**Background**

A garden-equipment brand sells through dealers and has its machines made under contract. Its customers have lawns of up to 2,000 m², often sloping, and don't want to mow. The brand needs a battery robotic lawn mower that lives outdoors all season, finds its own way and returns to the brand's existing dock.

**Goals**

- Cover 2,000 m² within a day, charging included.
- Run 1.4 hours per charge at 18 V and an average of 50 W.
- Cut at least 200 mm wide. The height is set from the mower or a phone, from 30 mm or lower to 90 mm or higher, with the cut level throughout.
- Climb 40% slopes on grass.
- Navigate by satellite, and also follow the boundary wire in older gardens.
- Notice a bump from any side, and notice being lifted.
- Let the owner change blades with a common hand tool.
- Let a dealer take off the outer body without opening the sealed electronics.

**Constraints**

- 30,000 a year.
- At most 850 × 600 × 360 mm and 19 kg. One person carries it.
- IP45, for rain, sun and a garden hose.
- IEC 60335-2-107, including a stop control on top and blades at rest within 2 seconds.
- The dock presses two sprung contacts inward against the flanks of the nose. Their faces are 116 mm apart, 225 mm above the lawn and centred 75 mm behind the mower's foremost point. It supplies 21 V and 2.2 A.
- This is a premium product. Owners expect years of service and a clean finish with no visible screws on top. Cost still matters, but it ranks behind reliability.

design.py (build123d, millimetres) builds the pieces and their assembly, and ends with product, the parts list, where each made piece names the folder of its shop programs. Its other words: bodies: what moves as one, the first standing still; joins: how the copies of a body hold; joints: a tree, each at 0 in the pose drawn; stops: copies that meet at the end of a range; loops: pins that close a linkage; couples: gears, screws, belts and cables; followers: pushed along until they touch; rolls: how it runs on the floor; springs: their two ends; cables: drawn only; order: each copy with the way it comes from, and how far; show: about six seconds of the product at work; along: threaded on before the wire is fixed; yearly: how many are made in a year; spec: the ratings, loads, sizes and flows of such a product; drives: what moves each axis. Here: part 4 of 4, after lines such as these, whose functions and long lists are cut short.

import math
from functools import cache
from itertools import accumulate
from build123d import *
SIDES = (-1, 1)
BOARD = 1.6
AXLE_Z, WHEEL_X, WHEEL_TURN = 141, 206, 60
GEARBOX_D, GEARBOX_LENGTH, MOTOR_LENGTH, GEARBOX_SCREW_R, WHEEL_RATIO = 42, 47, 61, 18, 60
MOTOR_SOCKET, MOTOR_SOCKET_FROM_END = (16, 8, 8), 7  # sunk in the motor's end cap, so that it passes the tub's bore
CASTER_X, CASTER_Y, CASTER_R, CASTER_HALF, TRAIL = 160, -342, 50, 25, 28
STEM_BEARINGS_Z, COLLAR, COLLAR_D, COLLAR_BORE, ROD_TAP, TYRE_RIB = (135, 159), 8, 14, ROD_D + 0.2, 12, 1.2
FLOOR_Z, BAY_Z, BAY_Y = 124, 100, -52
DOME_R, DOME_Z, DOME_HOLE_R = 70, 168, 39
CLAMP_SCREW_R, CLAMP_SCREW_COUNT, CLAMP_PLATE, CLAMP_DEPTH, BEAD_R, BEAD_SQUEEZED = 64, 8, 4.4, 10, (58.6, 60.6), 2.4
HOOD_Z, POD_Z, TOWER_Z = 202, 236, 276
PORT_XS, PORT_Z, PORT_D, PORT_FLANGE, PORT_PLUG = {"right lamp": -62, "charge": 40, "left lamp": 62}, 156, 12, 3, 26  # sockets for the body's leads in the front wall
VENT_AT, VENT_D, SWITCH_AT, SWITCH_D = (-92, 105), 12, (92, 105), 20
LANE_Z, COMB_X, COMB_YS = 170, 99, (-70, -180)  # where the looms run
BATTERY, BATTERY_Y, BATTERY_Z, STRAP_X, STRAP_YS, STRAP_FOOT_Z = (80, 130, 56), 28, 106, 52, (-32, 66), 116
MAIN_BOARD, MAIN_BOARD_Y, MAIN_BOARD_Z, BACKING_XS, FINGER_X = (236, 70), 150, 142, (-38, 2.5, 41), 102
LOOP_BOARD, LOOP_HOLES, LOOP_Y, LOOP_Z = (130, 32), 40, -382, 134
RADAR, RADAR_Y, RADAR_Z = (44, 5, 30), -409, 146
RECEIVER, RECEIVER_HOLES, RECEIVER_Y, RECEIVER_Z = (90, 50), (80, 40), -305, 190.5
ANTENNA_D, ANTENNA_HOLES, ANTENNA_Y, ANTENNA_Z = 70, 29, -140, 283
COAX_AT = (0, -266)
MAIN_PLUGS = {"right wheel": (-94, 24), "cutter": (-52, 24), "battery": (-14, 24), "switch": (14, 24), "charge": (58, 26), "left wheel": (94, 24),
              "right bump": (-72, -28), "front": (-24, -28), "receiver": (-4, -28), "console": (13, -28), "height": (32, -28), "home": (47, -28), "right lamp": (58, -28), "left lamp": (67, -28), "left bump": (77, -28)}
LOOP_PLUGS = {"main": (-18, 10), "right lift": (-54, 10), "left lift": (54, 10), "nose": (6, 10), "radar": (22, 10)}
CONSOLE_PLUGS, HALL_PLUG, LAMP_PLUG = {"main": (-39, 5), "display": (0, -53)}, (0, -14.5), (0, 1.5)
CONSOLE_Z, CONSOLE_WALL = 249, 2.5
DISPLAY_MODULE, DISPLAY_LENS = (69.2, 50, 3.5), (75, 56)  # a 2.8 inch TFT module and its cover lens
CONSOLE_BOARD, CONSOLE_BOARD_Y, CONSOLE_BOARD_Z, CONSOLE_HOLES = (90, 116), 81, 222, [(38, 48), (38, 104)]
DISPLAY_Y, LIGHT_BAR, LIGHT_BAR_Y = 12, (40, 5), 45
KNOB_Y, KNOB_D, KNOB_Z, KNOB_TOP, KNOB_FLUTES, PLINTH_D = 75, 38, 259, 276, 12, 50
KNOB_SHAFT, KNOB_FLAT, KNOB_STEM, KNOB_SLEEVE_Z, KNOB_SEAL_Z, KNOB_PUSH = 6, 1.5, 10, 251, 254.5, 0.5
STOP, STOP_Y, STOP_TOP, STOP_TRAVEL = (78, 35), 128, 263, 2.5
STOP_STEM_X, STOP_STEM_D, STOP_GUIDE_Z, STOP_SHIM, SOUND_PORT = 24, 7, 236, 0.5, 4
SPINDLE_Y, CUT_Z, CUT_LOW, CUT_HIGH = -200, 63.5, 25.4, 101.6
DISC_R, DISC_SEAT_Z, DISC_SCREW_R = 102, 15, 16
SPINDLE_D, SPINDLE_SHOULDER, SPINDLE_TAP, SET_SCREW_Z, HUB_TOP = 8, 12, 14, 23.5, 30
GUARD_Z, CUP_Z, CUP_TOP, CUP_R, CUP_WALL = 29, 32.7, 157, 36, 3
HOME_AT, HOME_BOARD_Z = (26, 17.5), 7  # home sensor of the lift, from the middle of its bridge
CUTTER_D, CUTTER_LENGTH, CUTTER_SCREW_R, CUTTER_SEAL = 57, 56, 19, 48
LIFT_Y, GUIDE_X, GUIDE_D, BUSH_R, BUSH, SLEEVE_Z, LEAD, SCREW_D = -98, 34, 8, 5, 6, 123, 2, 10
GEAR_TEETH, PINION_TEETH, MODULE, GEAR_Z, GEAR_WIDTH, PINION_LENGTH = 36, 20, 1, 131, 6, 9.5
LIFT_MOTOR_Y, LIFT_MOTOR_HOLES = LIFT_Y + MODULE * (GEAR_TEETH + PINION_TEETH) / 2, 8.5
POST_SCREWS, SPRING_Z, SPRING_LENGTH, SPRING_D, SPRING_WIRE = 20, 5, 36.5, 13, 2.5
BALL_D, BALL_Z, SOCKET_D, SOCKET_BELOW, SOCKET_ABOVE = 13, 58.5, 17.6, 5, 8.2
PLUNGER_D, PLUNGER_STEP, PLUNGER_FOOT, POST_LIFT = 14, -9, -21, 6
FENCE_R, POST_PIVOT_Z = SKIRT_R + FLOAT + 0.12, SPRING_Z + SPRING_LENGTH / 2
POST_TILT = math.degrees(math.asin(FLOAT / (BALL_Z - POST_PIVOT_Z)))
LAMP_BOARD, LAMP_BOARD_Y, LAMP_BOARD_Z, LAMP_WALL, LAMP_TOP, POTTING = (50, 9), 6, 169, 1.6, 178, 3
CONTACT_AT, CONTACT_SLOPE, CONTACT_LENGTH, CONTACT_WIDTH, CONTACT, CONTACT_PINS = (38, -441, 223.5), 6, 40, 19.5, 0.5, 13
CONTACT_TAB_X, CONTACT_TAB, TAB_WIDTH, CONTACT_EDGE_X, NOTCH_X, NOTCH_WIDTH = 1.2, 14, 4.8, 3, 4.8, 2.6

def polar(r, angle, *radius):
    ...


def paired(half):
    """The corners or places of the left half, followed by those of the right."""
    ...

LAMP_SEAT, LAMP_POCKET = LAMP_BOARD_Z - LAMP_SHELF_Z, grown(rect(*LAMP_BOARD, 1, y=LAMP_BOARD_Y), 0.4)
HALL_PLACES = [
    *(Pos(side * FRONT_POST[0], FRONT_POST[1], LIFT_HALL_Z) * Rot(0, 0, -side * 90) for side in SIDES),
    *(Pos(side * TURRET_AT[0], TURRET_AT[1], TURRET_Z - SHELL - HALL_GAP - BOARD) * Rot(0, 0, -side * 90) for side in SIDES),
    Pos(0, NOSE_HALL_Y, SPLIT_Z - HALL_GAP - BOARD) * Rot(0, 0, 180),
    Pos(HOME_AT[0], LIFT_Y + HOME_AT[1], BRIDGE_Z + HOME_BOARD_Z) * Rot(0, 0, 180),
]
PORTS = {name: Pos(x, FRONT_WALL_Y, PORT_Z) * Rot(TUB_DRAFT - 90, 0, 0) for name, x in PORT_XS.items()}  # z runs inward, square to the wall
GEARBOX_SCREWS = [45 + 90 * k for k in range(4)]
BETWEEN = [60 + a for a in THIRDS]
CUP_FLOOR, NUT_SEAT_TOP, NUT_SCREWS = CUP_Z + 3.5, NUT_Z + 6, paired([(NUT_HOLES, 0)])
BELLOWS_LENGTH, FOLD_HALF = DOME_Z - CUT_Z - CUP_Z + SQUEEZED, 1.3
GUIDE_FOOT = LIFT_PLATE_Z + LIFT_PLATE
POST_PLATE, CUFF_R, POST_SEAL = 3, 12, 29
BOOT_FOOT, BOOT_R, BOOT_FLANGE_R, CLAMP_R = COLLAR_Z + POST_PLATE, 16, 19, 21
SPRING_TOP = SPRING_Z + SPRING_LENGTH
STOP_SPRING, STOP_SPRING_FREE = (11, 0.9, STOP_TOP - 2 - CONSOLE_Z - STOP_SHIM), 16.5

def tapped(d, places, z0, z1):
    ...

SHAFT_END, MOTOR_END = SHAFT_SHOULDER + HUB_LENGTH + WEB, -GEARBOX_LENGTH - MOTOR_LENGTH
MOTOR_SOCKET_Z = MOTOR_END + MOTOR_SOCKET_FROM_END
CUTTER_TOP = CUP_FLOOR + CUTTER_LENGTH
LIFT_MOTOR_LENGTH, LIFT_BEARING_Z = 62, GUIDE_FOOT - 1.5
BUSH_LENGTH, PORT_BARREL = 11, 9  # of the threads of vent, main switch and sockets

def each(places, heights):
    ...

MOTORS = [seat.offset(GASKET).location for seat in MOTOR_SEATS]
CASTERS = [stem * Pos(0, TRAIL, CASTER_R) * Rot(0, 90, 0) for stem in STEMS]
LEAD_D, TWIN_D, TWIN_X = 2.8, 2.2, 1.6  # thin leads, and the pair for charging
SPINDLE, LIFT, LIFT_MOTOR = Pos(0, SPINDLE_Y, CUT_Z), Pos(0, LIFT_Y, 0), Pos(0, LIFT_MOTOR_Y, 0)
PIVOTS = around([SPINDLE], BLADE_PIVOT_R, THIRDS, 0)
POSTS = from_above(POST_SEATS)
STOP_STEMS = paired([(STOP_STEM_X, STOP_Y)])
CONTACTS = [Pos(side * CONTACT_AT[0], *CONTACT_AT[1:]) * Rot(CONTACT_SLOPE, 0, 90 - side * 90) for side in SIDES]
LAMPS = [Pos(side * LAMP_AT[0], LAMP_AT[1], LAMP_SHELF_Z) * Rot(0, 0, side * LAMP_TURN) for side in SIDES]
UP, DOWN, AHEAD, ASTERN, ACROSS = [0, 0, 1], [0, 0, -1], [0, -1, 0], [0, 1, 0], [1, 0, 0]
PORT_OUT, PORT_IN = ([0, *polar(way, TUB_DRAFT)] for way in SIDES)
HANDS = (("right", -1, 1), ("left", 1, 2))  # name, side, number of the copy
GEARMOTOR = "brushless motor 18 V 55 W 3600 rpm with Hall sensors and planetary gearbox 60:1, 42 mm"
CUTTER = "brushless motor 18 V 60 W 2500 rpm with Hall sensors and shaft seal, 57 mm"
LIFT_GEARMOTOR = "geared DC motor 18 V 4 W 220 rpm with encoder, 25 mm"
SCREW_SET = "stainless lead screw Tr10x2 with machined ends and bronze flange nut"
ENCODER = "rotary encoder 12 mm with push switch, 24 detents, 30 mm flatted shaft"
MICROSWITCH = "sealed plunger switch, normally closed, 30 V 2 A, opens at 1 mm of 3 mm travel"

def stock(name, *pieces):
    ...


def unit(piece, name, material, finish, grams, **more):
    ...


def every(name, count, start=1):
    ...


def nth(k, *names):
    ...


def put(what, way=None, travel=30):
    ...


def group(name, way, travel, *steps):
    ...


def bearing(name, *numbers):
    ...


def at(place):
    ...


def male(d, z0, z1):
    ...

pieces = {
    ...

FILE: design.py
    **{piece: entry for name in ("Stem", "Caster", "Skid") for race, grams in (("inner", 6), ("outer", 13))
       for piece, entry in unit(f"{name} bearing {race}", "stainless ball bearing 6000-2RS", "stainless steel 420", "stainless steel", grams).items()},

    **{piece: entry for name, size, weights in (("Wheel", 6901, (4, 7)), ("Screw", 686, (0.9, 1.8))) for race, grams in zip(("inner", "outer"), weights)
       for piece, entry in unit(f"{name} bearing {race}", f"ball bearing {size}-2RS", "bearing steel 100Cr6", "steel", grams).items()},
    **stock("MAGNET 6x3", "Bump magnet", "Home magnet"), **stock("MAGNET 10x3", "Lift magnet"),
    **{piece: entry for name, bought, grams in (("Stop washer", "ISO 7093 washer M3", 0.4), ("Rod washer", "ISO 7093 washer M5", 1.5), ("Wheel washer", "ISO 7094 washer M6", 5.4), ("Stop shim", "DIN 988 shim 8 x 14 x 0.5", 0.4),
                                                ("Skid washer", "ISO 7093 washer M5", 1.5))
       for piece, entry in unit(name, bought, "stainless steel 304", "stainless steel", grams).items()},
    **unit("Jog ring", "push-on retaining ring for a 10 mm shaft", "stainless spring steel 301", "stainless steel", 0.4),
    **unit("Main switch", "sealed round rocker switch 24 V 20 A, M20 bush", "PA6", "black plastic", 9, threads=male(SWITCH_D, BUSH_LENGTH, 0)),
    **unit("Switch nut", "lock nut M20x1", "PA6", "black plastic", 1, threads=tapped(SWITCH_D, [(0, 0)], 0, 5)),
    **unit("Wheel gearbox", GEARMOTOR, "steel C45", "steel", 240, threads=tapped(3, [polar(GEARBOX_SCREW_R, a) for a in GEARBOX_SCREWS], 0, -8)),
    **unit("Wheel shaft", GEARMOTOR, "stainless steel 420", "steel", 260, threads=tapped(6, [(0, 0)], SHAFT_END, SHAFT_END - 14)),
    **unit("Wheel stator", GEARMOTOR, "mild steel S235", "black paint", 360), **unit("Wheel rotor", GEARMOTOR, "steel C45", "steel", 120),
    **unit("Lip seal", "radial shaft seal 12 x 25 x 5, NBR", "rubber NBR", "black rubber", 3),
    **unit("Cutter stator", CUTTER, "mild steel S235", "aluminium", 450, threads=tapped(4, [polar(CUTTER_SCREW_R, a) for a in BETWEEN], CUP_FLOOR, CUP_FLOOR + 8)),
    **unit("Cutter rotor", CUTTER, "stainless steel 420", "steel", 170, threads=tapped(5, [(0, 0)], DISC_SEAT_Z - 1, DISC_SEAT_Z - 1 + SPINDLE_TAP)),
    **unit("Lift motor", LIFT_GEARMOTOR, "mild steel S235", "steel", 95, threads=tapped(3, paired([(LIFT_MOTOR_HOLES, 0)]), 0, 5)), **unit("Lift motor shaft", LIFT_GEARMOTOR, "steel C45", "steel", 5),
    **unit("Lead screw", SCREW_SET, "stainless steel 304", "stainless steel", 62), **unit("Lead nut", SCREW_SET, "phosphor bronze", "bronze", 17),
    **unit("Post spring", "close-wound bending spring 2.5 x 13 x 36.5", "stainless spring steel 301", "stainless steel", 20), **unit("Ball stud", "DIN 71803 B13x10 ball stud", "stainless steel 304", "stainless steel", 16),
    **unit("Cord seal", "EPDM sponge cord 5 mm, cut to length", "foam", "black rubber", 19),
    **unit("Grommet", "strain-relief grommet for a 12 mm hole, moulded on its lead", "rubber EPDM", "black rubber", 1),
    **unit("Body socket", "sealed 2-pole panel socket M12, keyed, 4 A, with its lead", "PA6", "black plastic", 6, threads=male(PORT_D, BUSH_LENGTH, 0) + male(PORT_D, -PORT_FLANGE - PORT_BARREL, -PORT_FLANGE)),
    **unit("Body plug", "sealed 2-pole plug M12, keyed, 4 A, moulded on its lead", "PA6", "black plastic", 8, threads=tapped(PORT_D, [(0, 0)], 0, -PORT_BARREL - 0.6)),
    **unit("Socket nut", "lock nut M12x1.5", "PA6", "black plastic", 1, threads=tapped(PORT_D, [(0, 0)], 0, 5)),
    **unit("Vent", "screw-in membrane vent M12x1.5", "PA6", "black plastic", 3, threads=male(VENT_D, BUSH_LENGTH, 0)), **unit("Vent nut", "lock nut M12x1.5", "PA6", "black plastic", 1, threads=tapped(VENT_D, [(0, 0)], 0, 5)),
    **unit("Sound membrane", "self-adhesive waterproof acoustic membrane, 10 mm", "PET", "black plastic", 0.1), **unit("Battery pad", "self-adhesive EPDM foam pad 70 x 15 x 3", "foam", "black rubber", 0.5),
    **unit("Battery", "lithium-ion battery pack 18 V 5 Ah with protection circuit and thermistor", "PC-ABS", "#2b4a7a plastic", 900),
    **unit("Radar", "60 GHz radar module 5 V 0.5 W", "FR4", "black plastic", 12), **unit("Receiver", "RTK GNSS, 4G, Wi-Fi and Bluetooth module 5 V 1.5 W", "FR4", "green", 38),
    **unit("Antenna", "sealed dual-band GNSS patch antenna on a 70 mm ground plane", "FR4", "#d8cdb4 plastic", 62),
    **unit("Display", "2.8 inch QVGA colour display with cover lens, 3.3 V 0.3 W", "glass", "#101418 plastic", 28),
    **unit("Encoder", ENCODER, "zinc", "steel", 4), **unit("Encoder shaft", ENCODER, "aluminium 6061-T6", "aluminium", 4),
    **unit("Stop switch", MICROSWITCH, "PBT-GF30", "black plastic", 1), **unit("Stop switch pin", MICROSWITCH, "acetal (POM)", "red plastic", 0.1),
}

bodies = {
    "chassis": ["Tub-1"],
    "carriage": nth(1, "Motor cup", "Cutter stator", "Lead nut", "Disc guard", "Bellows", "Cutter seal", "Home magnet") + every("Cutter screw", 3) + every("Guide bush", 4) + every("Nut screw", 2),
    "lead screw": nth(1, "Lead screw", "Lift gear") + every("Screw bearing inner", 2),
    "lift pinion": nth(1, "Lift motor shaft", "Lift pinion"),
    "disc": nth(1, "Cutter rotor", "Disc hub", "Set screw", "Cutting disc", "Skid bearing inner", "Skid washer", "Skid screw") + every("Disc screw", 3) + every("Blade insert", 3) + every("Blade screw", 3),
    "skid plate": nth(1, "Skid plate", "Skid housing", "Skid cap", "Skid bearing outer") + every("Skid cap screw", 3),
    "stop button": ["Stop button-1", *every("Stop washer", 2), *every("Stop screw", 2)],
    **{f"stop switch {k}": nth(k, "Stop switch pin") for k in (1, 2)},
    "jog wheel": nth(1, "Jog wheel", "Jog ring", "Encoder shaft"),
    "body": [*nth(1, "Body frame", "Top cover", "Hump cover", "Name plate", "Nose panel", "Radar window", "Bumper", "Bumper carrier", "Rear panel", "Left hatch", "Right hatch", "Left lens", "Right lens",
                  "Left lamp housing", "Right lamp housing"),
             *(copy for name, count in (("Cover screw", 8), ("Hump screw", 5), ("Nose screw", 2), ("Bumper screw", 8), ("Rear panel screw", 4), ("Lamp screw", 4), ("Lamp board", 2), ("Lamp potting", 2),
                                        ("Charging strip", 2), ("Contact holder", 2), ("Bump magnet", 3), ("Post socket", 4)) for copy in every(name, count))],
    **{f"blade {k}": nth(k, "Blade") for k in (1, 2, 3)},
    **{f"post {k}": nth(k, "Ball stud", "Post spring") for k in (1, 2, 3, 4)},
}
joins = [
    *(["Tub-1", copy, "press"] for copy in every("Stem bearing outer", 4)), ["Chassis lid-1", "Grommet-1", "press"], ["Console-1", "Jog seal-1", "press"],
    *(nth(1, "Console", name) + ["glue"] for name in ("Display tape", "Light bar", "Sound membrane")), ["Display tape-1", "Display-1", "glue"], *(["Battery-1", copy, "glue"] for copy in every("Battery pad", 2)),
    *(["Console board-1", copy, "solder"] for copy in ("Encoder-1", *every("Stop switch", 2))),
    # Each pressed bearing, gear and knob is also shut in by a shoulder, ring or screw.
    *(nth(1, *pair) + ["press"] for pair in (("Jog wheel", "Encoder shaft"), ("Jog wheel", "Jog ring"), ("Lift frame", "Screw bearing outer"), ("Lead screw", "Screw bearing inner"), ("Lead screw", "Lift gear"),
                                             ("Lift motor shaft", "Lift pinion"), ("Skid housing", "Skid bearing outer"))),
    ["Lift bridge-1", "Screw bearing outer-2", "press"], ["Lead screw-1", "Screw bearing inner-2", "press"],
    *(["Cutting disc-1", copy, "press"] for copy in every("Blade insert", 3)),  # knurled and set hot
    *(["Motor cup-1", copy, "glue"] for copy in ("Home magnet-1", *every("Guide bush", 4))),
    ["Bumper carrier-1", "Bumper-1", "overmould"],
    *(["Body frame-1", copy, "glue"] for copy in every("Post socket", 2) + every("Bump magnet", 2)), *(["Top cover-1", copy, "glue"] for copy in ("Name plate-1", *every("Post socket", 2, 3))),
    *(["Nose panel-1", copy, "glue"] for copy in ("Bump magnet-3", "Radar window-1")),
    *(["Nose panel-1", copy, "weld"] for copy in every("Contact holder", 2)),  # ultrasonic
    *(nth(1, "Body frame", name) + ["snap"] for name in ("Left hatch", "Right hatch")),
    *(nth(k, "Post spring", "Ball stud") + ["glue"] for k in (1, 2, 3, 4)),  # epoxy, which keys into the coils
]
joints = [
    {"name": "height", "type": "slide", "on": "chassis", "moves": "carriage", "at": [0, LIFT_Y, CUT_Z + SLEEVE_Z], "axis": UP, "range": [CUT_LOW - CUT_Z, CUT_HIGH - CUT_Z]},
    {"name": "lead screw", "type": "hinge", "on": "chassis", "moves": "lead screw", "at": [0, LIFT_Y, LIFT_BEARING_Z], "axis": UP},
    {"name": "lift pinion", "type": "hinge", "on": "chassis", "moves": "lift pinion", "at": [0, LIFT_MOTOR_Y, GUIDE_FOOT], "axis": UP},
    {"name": "spindle", "type": "hinge", "on": "carriage", "moves": "disc", "at": [0, SPINDLE_Y, CUT_Z + CUP_FLOOR], "axis": UP},
    {"name": "skid", "type": "hinge", "on": "disc", "moves": "skid plate", "at": at(SPINDLE), "axis": UP},
    *({"name": f"blade {k}", "type": "hinge", "on": "disc", "moves": f"blade {k}", "at": at(pivot), "axis": UP} for k, pivot in enumerate(PIVOTS, 1)),
    {"name": "stop", "type": "slide", "on": "chassis", "moves": "stop button", "at": [0, STOP_Y, CONSOLE_Z], "axis": DOWN, "range": [0, STOP_TRAVEL]},
    *({"name": f"stop switch {k}", "type": "slide", "on": "chassis", "moves": f"stop switch {k}", "at": [*stem, CONSOLE_BOARD_Z + 6], "axis": DOWN, "range": [0, STOP_TRAVEL]} for k, stem in enumerate(STOP_STEMS, 1)),
    {"name": "jog", "type": "turn-slide", "on": "chassis", "moves": "jog wheel", "at": [0, KNOB_Y, CONSOLE_BOARD_Z + 10], "axis": DOWN, "range": {"slide": [0, KNOB_PUSH], "turn": [-180, 180]},
     "holds_by": nth(1, "Encoder", "Encoder shaft")},  # it turns without end, and the encoder's own spring lifts it
]
couples = [
    {"follows": "lead screw", "drive": "height", "ratio": -360 / LEAD, "between": nth(1, "Lead screw", "Lead nut"), "unit": True},
    {"follows": "lift pinion", "drive": "lead screw", "ratio": -GEAR_TEETH / PINION_TEETH, "between": nth(1, "Lift pinion", "Lift gear")},
]
drives = [
    {"joint": "spindle", "by": nth(1, "Cutter stator", "Cutter rotor"), "rated": 0.22, "peak": 0.5, "speed": 2500 * 6},
    {"joint": "height", "by": nth(1, "Lift motor", "Lift motor shaft"), "rated": 100, "peak": 250, "speed": 4},
]
stops = [
    {"joint": "height", "at": CUT_LOW - CUT_Z, "between": nth(1, "Motor cup", "Lift frame")},
    {"joint": "height", "at": CUT_HIGH - CUT_Z, "between": nth(1, "Motor cup", "Lift bridge")},
    *({"joint": "jog.slide", "at": end, "between": nth(1, "Encoder shaft", "Encoder")} for end in (0, KNOB_PUSH)),
    *({"joint": "post 1", "at": side * POST_TILT, "between": nth(1, "Body frame", "Chassis lid")} for side in SIDES),
    {"joint": "stop", "at": 0, "between": nth(1, "Stop washer", "Console")},
    {"joint": "stop", "at": STOP_TRAVEL, "between": nth(1, "Stop button", "Console")},
]
springs = [
    *({"copy": f"Stop spring-{k}", "from": ["chassis", [x, y, CONSOLE_Z + STOP_SHIM]], "to": ["stop button", [x, y, CONSOLE_Z + STOP_SHIM + STOP_SPRING[2]]]} for k, (x, y) in enumerate(STOP_STEMS, 1)),
    {"copy": "Bellows-1", "from": ["chassis", [0, SPINDLE_Y, DOME_Z]], "to": ["carriage", [0, SPINDLE_Y, DOME_Z - BELLOWS_LENGTH]]},  # it and the boots only fold, and drive nothing
]
for hand, side, k in HANDS:
    pair = (2 * k - 1, 2 * k)
    bodies |= {
        f"{hand} wheel": nth(k, "Drive wheel", "Tyre", "Wheel cap", "Reflector", "Wheel hub", "Wheel shaft", "Wheel washer", "Wheel screw", "Wheel bearing inner"),
        f"{hand} rotor": nth(k, "Wheel rotor"),
        f"{hand} swivel": [f"Caster rod-{k}", *(copy for n in pair for copy in nth(n, "Rod collar", "Bearing spacer", "Rod washer", "Rod screw", "Stem bearing inner", "Caster bearing inner"))],
        f"{hand} caster": nth(k, "Caster wheel", "Caster tyre") + [f"Caster bearing outer-{n}" for n in pair],
        f"{hand} plunger": nth(k, "Lift plunger", "Lift magnet"),
    }
    joins += [
        *(nth(k, *two) + [how] for *two, how in (("Drive wheel", "Wheel hub", "overmould"), ("Drive wheel", "Tyre", "overmould"), ("Drive wheel", "Wheel cap", "snap"), ("Wheel cap", "Reflector", "glue"), ("Wheel shaft", "Wheel bearing inner", "press"),
                                                 ("Motor flange", "Wheel bearing outer", "press"), ("Motor flange", "Lip seal", "press"), ("Caster wheel", "Caster tyre", "press"),
                                                 ("Lift plunger", "Lift magnet", "glue"), ("Post base", "Post spring", "glue"))),
        [f"Lift plunger-{k}", f"Post spring-{k + 2}", "glue"],
        *([f"Lamp potting-{k}", copy, "glue"] for copy in (f"{hand.capitalize()} lamp housing-1", f"Lamp board-{k}")),
        *([f"Caster rod-{k}", f"Rod collar-{n}", "weld"] for n in pair),  # TIG, on the side away from the bearing
        *([f"Caster wheel-{k}", f"Caster bearing outer-{n}", "glue"] for n in pair),  # retaining compound, as these rings turn under the load
    ]
    joints += [
        {"name": f"{hand} wheel", "type": "hinge", "on": "chassis", "moves": f"{hand} wheel", "at": at(MOTORS[k - 1]), "axis": ACROSS},
        {"name": f"{hand} rotor", "type": "hinge", "on": "chassis", "moves": f"{hand} rotor", "at": at(MOTORS[k - 1] * Pos(0, 0, -GEARBOX_LENGTH)), "axis": ACROSS},
        {"name": f"{hand} swivel", "type": "hinge", "on": "chassis", "moves": f"{hand} swivel", "at": [side * CASTER_X, CASTER_Y, STEM_BEARINGS_Z[0]], "axis": UP},
        {"name": f"{hand} caster", "type": "hinge", "on": f"{hand} swivel", "moves": f"{hand} caster", "at": at(CASTERS[k - 1]), "axis": ACROSS},
        {"name": f"{hand} lift sensor", "type": "slide", "on": "chassis", "moves": f"{hand} plunger", "at": at(POSTS[k + 1]), "axis": UP, "range": [0, POST_LIFT]},
    ]
    couples += [{"follows": f"{hand} rotor", "drive": f"{hand} wheel", "ratio": WHEEL_RATIO, "between": nth(k, "Wheel rotor", "Wheel shaft"), "unit": True}]
    drives += [{"joint": f"{hand} wheel", "by": nth(k, "Wheel stator", "Wheel rotor"), "rated": 6.5, "peak": 10, "speed": round(math.degrees(890 / AXLE_Z))}]
    stops += [{"joint": f"{hand} lift sensor", "at": 0, "between": [f"Lift plunger-{k}", "Chassis lid-1"]}, {"joint": f"{hand} lift sensor", "at": POST_LIFT, "between": nth(k, "Lift plunger", "Post collar")}]
# The posts bend every way, as far as the fences, and both plungers rise when the nose is lifted. Only the float fore and aft is listed, and "after" keeps the plungers down meanwhile
for k, (post, base) in enumerate(zip(POSTS, ("chassis", "chassis", "right plunger", "left plunger")), 1):
    joints += [{"name": f"post {k}", "type": "hinge", "on": base, "moves": f"post {k}", "at": at(post * Pos(0, 0, POST_PIVOT_Z)), "axis": ACROSS, "range": [-POST_TILT, POST_TILT],
                "flexes": f"Post spring-{k}", "after": {"right lift sensor": 0}}]
    boot = (f"Post boot-{k}", "chassis", POST_PLATE) if base == "chassis" else (f"Lift boot-{k - 2}", "chassis", BOOT_FOOT)
    springs += [{"copy": copy, "from": [foot, at(post * Pos(0, 0, z))], "to": [f"post {k}", at(post * Pos(0, 0, SPRING_TOP))]} for copy, foot, z in ((f"Post spring-{k}", base, SPRING_Z), boot)]
BALLS = [at(ball) for ball in each(POSTS, [BALL_Z])]
joints += [{"name": "float", "type": "ball", "on": "post 1", "moves": "body", "at": BALLS[0], "axis": UP, "range": {"tilt": [0, 0], "lean": [-POST_TILT, POST_TILT], "turn": [0, 0]},
            "after": {"right lift sensor": 0}}]  # each ball is snapped into its socket and turns every way there

order = [put("Tub-1"), put(bearing("Stem", 1, 3), DOWN), put(["Bearing spacer-1", "Bearing spacer-3"], UP, 50), put(bearing("Stem", 2, 4), UP)]
for name, fitting in (("Vent", "Vent-1"), ("Switch", "Main switch-1")):
    order += [*group(name.lower(), DOWN, 30, put(fitting), put(f"{name} seal-1", UP)), put(f"{name} nut-1", UP)]
for k in (1, 2, 3):
    order += [*group(f"socket {k}", PORT_OUT, 30, put(f"Body socket-{k}"), put(f"Socket seal-{k}", PORT_IN)), put(f"Socket nut-{k}", PORT_IN, 15)]
for hand, side, k in HANDS:
    out, inward = [side, 0, 0], [-side, 0, 0]
    order += [
        *group(f"{hand} drive", out, 125,
               put(nth(k, "Wheel gearbox", "Wheel shaft", "Wheel stator", "Wheel rotor")), put(f"Motor flange-{k}", out, 70), put(every("Gearbox screw", 4, 4 * k - 3), out),
               put(bearing("Wheel", k), out, 50), put(f"Lip seal-{k}", out, 50), put(f"Motor gasket-{k}", inward, 110)),
        put(every("Flange screw", 3, 3 * k - 2), out),
    ]
order += [
    *group("cutting unit", UP, 130,
           put("Lift frame-1"), put(bearing("Screw", 1), UP), put(nth(1, "Lift motor", "Lift motor shaft"), UP), put(every("Lift motor screw", 2), DOWN), put("Lift pinion-1", DOWN),
           put(every("Guide shaft", 2), UP), put(every("Guide screw", 2), DOWN),
           *group("carriage", UP, 140, put("Motor cup-1"), put(["Guide bush-1", "Guide bush-3"], DOWN), put(["Guide bush-2", "Guide bush-4", "Home magnet-1"], UP),
                  put(nth(1, "Lead screw", "Lead nut"), DOWN, 90), put(every("Nut screw", 2), DOWN), put("Cutter seal-1", UP, 150), put(nth(1, "Cutter stator", "Cutter rotor"), UP, 150)),
           put("Lift gear-1", DOWN), *group("bridge", UP, 30, put("Lift bridge-1"), put(bearing("Screw", 2), DOWN)), put(every("Guide screw", 2, 3), UP)),
    put(every("Lift frame screw", 4), UP), put("Hall board-6", UP), put(every("Home sensor screw", 2), UP),
    put("Bellows-1", DOWN, 100), put("Clamp ring-1", DOWN, 100), put(every("Clamp screw", CLAMP_SCREW_COUNT), DOWN), put("Disc guard-1", DOWN), put(every("Cutter screw", 3), DOWN),
    put("Disc hub-1", DOWN), put("Set screw-1", ACROSS, 12),
    put([*every("Hall board", 2), "Loop board-1", "Radar-1", "Main board-1", "Battery-1"], UP, 90), put(every("Lift sensor screw", 4) + every("Loop board screw", 2), UP),
    put(every("Battery pad", 2), UP), put(every("Battery strap", 2), UP, 80), put(every("Strap screw", 4), UP), put("Cord seal-1", UP),
    *group("upper chassis", UP, 100,
           put("Chassis lid-1"), put([*every("Hall board", 3, 3), "Receiver-1", "Grommet-1"], DOWN, 100), put(every("Bump sensor screw", 6) + every("Receiver screw", 4), DOWN),
           put(["Antenna-1", "Console gasket-1"], UP), put(every("Antenna screw", 2), UP),
           *group("console", UP, 40,
                  put("Console-1"), put("Display tape-1", UP), put([*nth(1, "Display", "Sound membrane", "Jog seal"), *every("Stop seal", 2)], UP), put(every("Stop shim", 2), UP), put(every("Stop spring", 2), UP), put("Light bar-1", DOWN),
                  put(nth(1, "Stop button", "Jog wheel"), UP), put(["Jog ring-1", *every("Stop washer", 2)], DOWN), put(every("Stop screw", 2), DOWN),
                  *group("console board", DOWN, 60, put("Console board-1"), put(nth(1, "Encoder", "Encoder shaft") + every("Stop switch", 2) + every("Stop switch pin", 2), UP)),
                  put(every("Console board screw", 4), DOWN)),
           put(every("Console screw", 6), DOWN),
           *(step for k in (1, 2) for step in group(f"plunger {k}", UP, 50, put(f"Lift plunger-{k}"), put(f"Lift magnet-{k}", DOWN))),
           put(every("Post seal", 2), UP, 70), put(every("Post base", 2) + every("Post collar", 2), UP, 70), put(every("Post screw", 4), UP), put(every("Post spring", 4), UP, 50),
           put(every("Post boot", 2) + every("Lift boot", 2), UP, 70), put(every("Ball stud", 4), UP), put(every("Boot clamp", 2), UP, 50), put(every("Collar screw", 4), UP, 50)),
    put(every("Rim screw", 14), UP, 120),
    *group("disc", DOWN, 30, put("Cutting disc-1"), put(every("Blade insert", 3), DOWN), put(every("Blade", 3), DOWN), put(every("Blade screw", 3), DOWN)), put(every("Disc screw", 3), DOWN),
    *group("skid bearing", DOWN, 30, put("Skid housing-1"), put(bearing("Skid", 1), DOWN)),
    put("Skid washer-1", DOWN), put("Skid screw-1", DOWN), put("Skid plate-1", DOWN), put("Skid cap-1", DOWN), put(every("Skid cap screw", 3), DOWN),
]
for hand, side, k in HANDS:
    out, free_end = [side, 0, 0], [-1, 0, 0]
    order += [
        *group(f"{hand} caster", DOWN, 60,
               put(f"Caster rod-{k}"), put(f"Rod collar-{2 * k - 1}", UP, 50), put(f"Rod collar-{2 * k}", free_end, 50),
               *group(f"{hand} caster wheel", free_end, 55, put(f"Caster wheel-{k}"), put(bearing("Caster", 2 * k - 1), free_end), put(f"Bearing spacer-{2 * k}", ACROSS, 40),
                      put(bearing("Caster", 2 * k), ACROSS), put(f"Caster tyre-{k}", ACROSS, 55)),
               put(f"Rod washer-{2 * k}", free_end), put(f"Rod screw-{2 * k}", free_end)),
        put(f"Rod washer-{2 * k - 1}", UP), put(f"Rod screw-{2 * k - 1}", UP),
        *group(f"{hand} wheel", out, 50, put(f"Wheel hub-{k}"), put(f"Drive wheel-{k}", out, 40), put(f"Tyre-{k}", out, 65)),  # these two are moulded on
        put(f"Wheel washer-{k}", out), put(f"Wheel screw-{k}", out),
        *group(f"{hand} cap", out, 30, put(f"Wheel cap-{k}"), put(f"Reflector-{k}", out)),
    ]
order += group("body", UP, 280,
               put("Body frame-1"), put(every("Post socket", 2) + every("Bump magnet", 2), DOWN), put(nth(1, "Left hatch", "Right hatch"), UP),
               *(step for hand, _, k in HANDS for step in group(f"{hand} lamp", UP, 40, put(f"{hand.capitalize()} lamp housing-1"), put(f"Lamp board-{k}", UP), {**put(f"Lamp potting-{k}"), "in_place": "poured"})),
               put(nth(1, "Left lens", "Right lens"), UP), put(every("Lamp screw", 4), DOWN),
               *group("top", UP, 140,
                      put("Top cover-1"), put(every("Post socket", 2, 3), DOWN), put(nth(1, "Hump cover", "Name plate"), UP), put(every("Hump screw", 4), DOWN),
                      *group("nose", UP, 120, put("Nose panel-1"), put("Radar window-1", ASTERN, 20), put("Bump magnet-3", DOWN), put(every("Charging strip", 2), UP), put(every("Contact holder", 2), [0, *polar(1, 90 + CONTACT_SLOPE)])),
                      put(every("Nose screw", 2), DOWN)),
               put([*every("Cover screw", 8), "Hump screw-5"], DOWN),
               *group("bumper", DOWN, 60, put("Bumper carrier-1"), put("Bumper-1", UP, 100)), put(every("Bumper screw", 8), DOWN),  # the skin is moulded on
               put("Rear panel-1", DOWN, 40), put(every("Rear panel screw", 4), DOWN, 160))
order += [put(every("Body plug", 3), PORT_OUT, 12)]  # reached from below, behind the bumper


def cable(d, colour, **runs):
    """A lead through points on one body after another."""
    spots = [(body, Vector(p)) for body, points in runs.items() for p in points]
    ways = [(b[1] - a[1]).normalized() for a, b in zip(spots, spots[1:])]
    return {"d": d, "finish": f"{colour} rubber", "through": [[body, list(p), list((a + b).normalized())] for (body, p), a, b in zip(spots, ways[:1] + ways, ways + ways[-1:])]}


def plug(name, up=0):
    """Straight out of a socket on the main board."""
    x, v = MAIN_PLUGS[name]
    return [(x, MAIN_BOARD_Y - BOARD / 2 - out, MAIN_BOARD_Z + v + up) for out in (0, 14)]


def loop_plug(name):
    return [(LOOP_PLUGS[name][0], LOOP_Y + LOOP_PLUGS[name][1], LOOP_Z + BOARD + up) for up in (0, 10)]


def hall_plug(k):
    return [at(HALL_PLACES[k] * Pos(0, HALL_PLUG[1] - out, BOARD + 1.8)) for out in (8, 0)]


def lane(x, end):
    """The loom's way over a wheel motor and through the combs."""
    return [(x, y, LANE_Z) for y in (50, 0, *COMB_YS, end)]


def port(name, shift=0):
    """Straight into the back of a socket in the front wall."""
    return [at(PORTS[name] * Pos(shift, 0, BUSH_LENGTH + out)) for out in (10, 0)]


def body_plug(name, shift=0):
    return [at(PORTS[name] * Pos(shift, 0, -PORT_FLANGE - PORT_PLUG - out)) for out in (0, 5)]


# Rails. Battery 18 V (21 V full), 20 A: through the main board's 15 A fuse and the main switch, with two contacts each way; the controller holds the motors together to 10 A.
#   The dock feeds 21 V, 2.2 A by the two strips, a 4 A fuse, the charge switch and a shunt to the battery's side of the main switch. The controller ends the charge, and refuses it to a cold or hot pack.
#   Motor rail 18 V, 10 A: behind the main switch and a 16 A stop relay, whose coil is in series with both stop switches and a transistor of the controller. The rail is precharged, and its voltage is read back.
#   5 V, 3 A: step-down converter, from battery or dock; radar, receiver, console, relay coil. The jog wheel or the dock wakes it, and the controller turns it off.
#   3.3 V, 0.8 A: linear regulator; controller, tilt sensor, Hall sensors.
# Wheel motors (3.6 A, 5.5 A peak) and cutting motor (3.3 A, 7.5 A peak): one three-phase MOSFET bridge each, with gate drivers and a current trip, and their Hall sensors in the same 8-core cable.
#   STOP also disables the bridges' high sides, through two transistors that keep the 5 V and motor rails apart; the low sides brake.
# Height motor (0.3 A rated, held to 0.25 A) and its encoder: H-bridge, 6 cores; its home sensor: 3 cores. Stop switches, jog wheel, display and status lights: console board, 7 cores.
# Lift sensors, nose sensor, radar and boundary wire coils: loop board, 10 cores. Rear bump sensors: 3 cores each. Receiver: 4 cores, and a coaxial lead to the antenna.
# Lamps: switched on their plus side from the motor rail, behind a 0.1 A resettable fuse, 2 cores each. They and the strips unplug from the tub's front wall, so that the body comes off.
# The leads to the lid lie in loops, long enough to plug them with the lid held 150 above the tub.
cables = [
    cable(5, "red", chassis=[*plug("battery"), (-10, 118, 158), (-4, 106, 148), (-2, BATTERY_Y + BATTERY[1] / 2, 146)]),
    cable(4, "red", chassis=[*plug("switch"), (36, 120, 162), (74, 110, 154), (*SWITCH_AT, 138), (*SWITCH_AT, BAY_Z + 21)]),
    cable(5, "black", chassis=[*plug("cutter"), (-44, 105, 174), (-36, 60, 177), (-38, 0, 177), (-44, -38, 176), (-48, -62, 163), (-48, -86, 168), (-48, -100, 192), (-48, -114, 212)],
          carriage=[(-48, SPINDLE_Y + 14, CUT_Z + CUP_TOP - 2), (-44.5, SPINDLE_Y - 6, CUT_Z + CUP_TOP + 3), (-32, SPINDLE_Y - 14, CUT_Z + CUP_TOP + 5), (-18, SPINDLE_Y - 13, CUT_Z + CUP_TOP - 3),
                    (-14, SPINDLE_Y - 10, CUT_Z + CUP_TOP - 24), (-14, SPINDLE_Y - 10, CUT_Z + CUTTER_TOP)]),
    cable(3.5, "grey", chassis=[*plug("height"), (30, 120, 126), (22, 106, 162), (18, 80, 178), (14, 0, 200), (2, -42, 220), (0, LIFT_MOTOR_Y + 8, 222), (0, LIFT_MOTOR_Y, GUIDE_FOOT + LIFT_MOTOR_LENGTH + 6),
                                (0, LIFT_MOTOR_Y, GUIDE_FOOT + LIFT_MOTOR_LENGTH)]),
    cable(3.5, "grey", chassis=[*plug("home"), (45, 120, 126), (34, 106, 160), (28, 84, 176), (28, 20, 180), (HOME_AT[0], -36, 205), (HOME_AT[0], -55, 230), (HOME_AT[0], -55.5, 260),
                              *(at(HALL_PLACES[5] * Pos(0, HALL_PLUG[1] - out, BOARD + 1.8)) for out in (4, 0))]),
    cable(4, "grey", chassis=[*plug("console"), (13, 120, 126), (11, 106, 162), (8, 84, 178), (4, 20, 183), (-6, -14, 187), (-30, -18, 192), (-50, 10, 198), (-58, 52, 208), (-59, 76, 217),
                              (-50, CONSOLE_BOARD_Y + CONSOLE_PLUGS["main"][1], CONSOLE_BOARD_Z + 2.6), (CONSOLE_PLUGS["main"][0], CONSOLE_BOARD_Y + CONSOLE_PLUGS["main"][1], CONSOLE_BOARD_Z + 2.2)]),
    cable(0.3, "orange", chassis=[(0, CONSOLE_BOARD_Y + CONSOLE_PLUGS["display"][1], CONSOLE_BOARD_Z + 1), (0, 18, CONSOLE_BOARD_Z + 1.5), (0, 10, 232), (0, DISPLAY_Y - 4, CONSOLE_Z - DISPLAY_MODULE[2])]),
    cable(4.5, "grey", chassis=[*plug("front"), (-32, 121, 124), (-66, 108, 142), (-94, 84, 162), *lane(-100, -250), (-80, -315, 170), (-38, -356, 160), *loop_plug("main")[::-1]]),
    cable(3, "blue", chassis=[*plug("receiver"), (-12, 118, 122), (-56, 102, 140), (-84, 82, 160), *lane(-93, -250), (-88, -320, 158), (-74, -350, 160), (-54, -344, 171), (-62, -320, 181), (-48, RECEIVER_Y - 1, RECEIVER_Z - 4),
                              (-31, RECEIVER_Y, RECEIVER_Z - 3.5)]),
    cable(LEAD_D, "black", chassis=[(0, RECEIVER_Y + 18, RECEIVER_Z - 3.5), (0, RECEIVER_Y + 28, RECEIVER_Z - 4.5), (0, -269, RECEIVER_Z - 2.5), *((*COAX_AT, HOOD_Z + up) for up in (-7, 0, 8, 20)), (0, -261, 262), (0, -251, TOWER_Z + 3.5), (0, -230, TOWER_Z + 5),
                                    (0, -185, ANTENNA_Z + 4), (0, ANTENNA_Y - 18, ANTENNA_Z + 4)]),
    cable(3.5, "grey", chassis=[*loop_plug("nose"), (8, -360, 155), (22, -325, 154), (34, -300, 156), (18, -284, 160), (-12, -284, 164), (-28, -302, 168), (-16, -332, 173), (-1, -352, 178), *hall_plug(4)]),
    cable(3.5, "grey", chassis=[*loop_plug("radar"), (16, -380, 153), (4, -392, 151), (0, RADAR_Y + 8.5, RADAR_Z + 5)]),
]

for hand, side, k in HANDS:
    socket, tab, lamp = MOTORS[k - 1] * Pos(0, GEARBOX_D / 2, MOTOR_SOCKET_Z), CONTACTS[k - 1] * Pos(CONTACT_TAB_X, 0, -CONTACT_TAB), LAMPS[k - 1] * Pos(LAMP_PLUG[0], LAMP_BOARD_Y + LAMP_PLUG[1], LAMP_SEAT + BOARD)
    to_lane = [(66, 121, 124), (72, 110, 140), (90, 98, 158), (103, 78, 167)] if side > 0 else [(52, 121, 120), (20, 112, 121), (-40, 112, 122), (-84, 112, 140), (-104, 84, 164)]
    to_strip = [(42, -463, 158), (40, -472, 168), (34, -472, 182), (30, -461, 190), (34, -448, 191)] if side > 0 else [(36, -461, 163), (20, -464, 176), (-14, -460, 185), (-34, -447, 191)]
    cables += [
        cable(5, "black", chassis=[*plug(f"{hand} wheel"), (side * 86, 112, 171), (side * 66, 70, 182), (side * 54, 26, 186), *(at(socket * Pos(0, up, 0)) for up in (10, -MOTOR_SOCKET[2]))]),
        cable(3.5, "grey", chassis=[*plug(f"{hand} bump"), (side * 78, 122, 127), (side * 76, 122, 158), (side * 64, 114, 182), (side * 48, 96, 196), (side * 26, 70, 206), (side * 20, 30, 209), (side * 33, 8, 210), (side * 52, 16, 213), (side * 60, 44, 220),
                                    (side * 74, 61, 226), *hall_plug(k + 1)]),
        cable(3.5, "grey", chassis=[*loop_plug(f"{hand} lift"), (side * 66, -362, 151), (side * 98, -320, 150), (side * 108, -284, 143), *hall_plug(k - 1)]),
        cable(TWIN_D, "red" if side > 0 else "black", chassis=[*plug("charge", side * TWIN_X), (70 + side * TWIN_X, 104, 166 + side), (88 + side * TWIN_X, 76, 168), *lane(94 + side * TWIN_X, -250), (74 + side * TWIN_X, -315, 168), (44 + side * TWIN_X, -372, 160),
                                                               *port("charge", side * TWIN_X)]),
        cable(TWIN_D, "red" if side > 0 else "black", chassis=body_plug("charge", side * TWIN_X), body=[*to_strip, at(tab * Pos(0, 0, -8)), at(tab)]),
        cable(LEAD_D, "black", chassis=[*plug(f"{hand} lamp"), *to_lane, *lane(side * 105, -250), (side * 92, -315, 170), (side * 68, -372, 162), *port(f"{hand} lamp")]),
        cable(LEAD_D, "black", chassis=body_plug(f"{hand} lamp"), body=[(side * 69, -460, 162), (side * 82, -451, 172), (side * 112, -432, 176), (side * 155, -405, 184), at(lamp * Pos(0, 11, 13)), at(lamp * Pos(0, 1, 8)), at(lamp)]),
    ]

product = {
    "name": "Robotic lawn mower",
    "yearly": 30000,
    "pieces": pieces,
    "bodies": bodies,
    "joins": joins,
    "joints": joints,
    "stops": stops,
    "loops": [{"between": [f"post {k}", "body"], "at": BALLS[k - 1], "type": "ball"} for k in (2, 3, 4)],
    "followers": [{"joint": f"stop switch {k}", "between": nth(k, "Stop switch pin", "Stop screw"), "toward": -1} for k in (1, 2)],
    "couples": couples,
    "drives": drives,
    "springs": springs,
    "cables": cables,
    "rolls": {"along": AHEAD, "wheels": [[f"{hand} {wheel}", f"{tyre}-{k}"] for hand, _, k in HANDS for wheel, tyre in (("wheel", "Tyre"), ("caster", "Caster tyre"))]},
    "order": order,
    "show": [
        {"move": {"height": CUT_LOW - CUT_Z, "spindle": 720}, "seconds": 1.2},
        {"move": {"roll": 600, "spindle": 4320}, "seconds": 2.4, "steady": True},
        {"move": {"post 1": -POST_TILT, "right lift sensor": 0, "spindle": 4680}, "seconds": 0.4},
        {"move": {"roll": 250, "post 1": 0, "right lift sensor": 0, "height": CUT_HIGH - CUT_Z, "spindle": 6480}, "seconds": 1.8},
        {"move": {"stop": STOP_TRAVEL}, "seconds": 0.4},
    ],
    "spec": {"size": [544, 802, None], "grams": 17200, "volts": 18, "watts": 50, "run_hours": 1.4, "ip": 45},
}
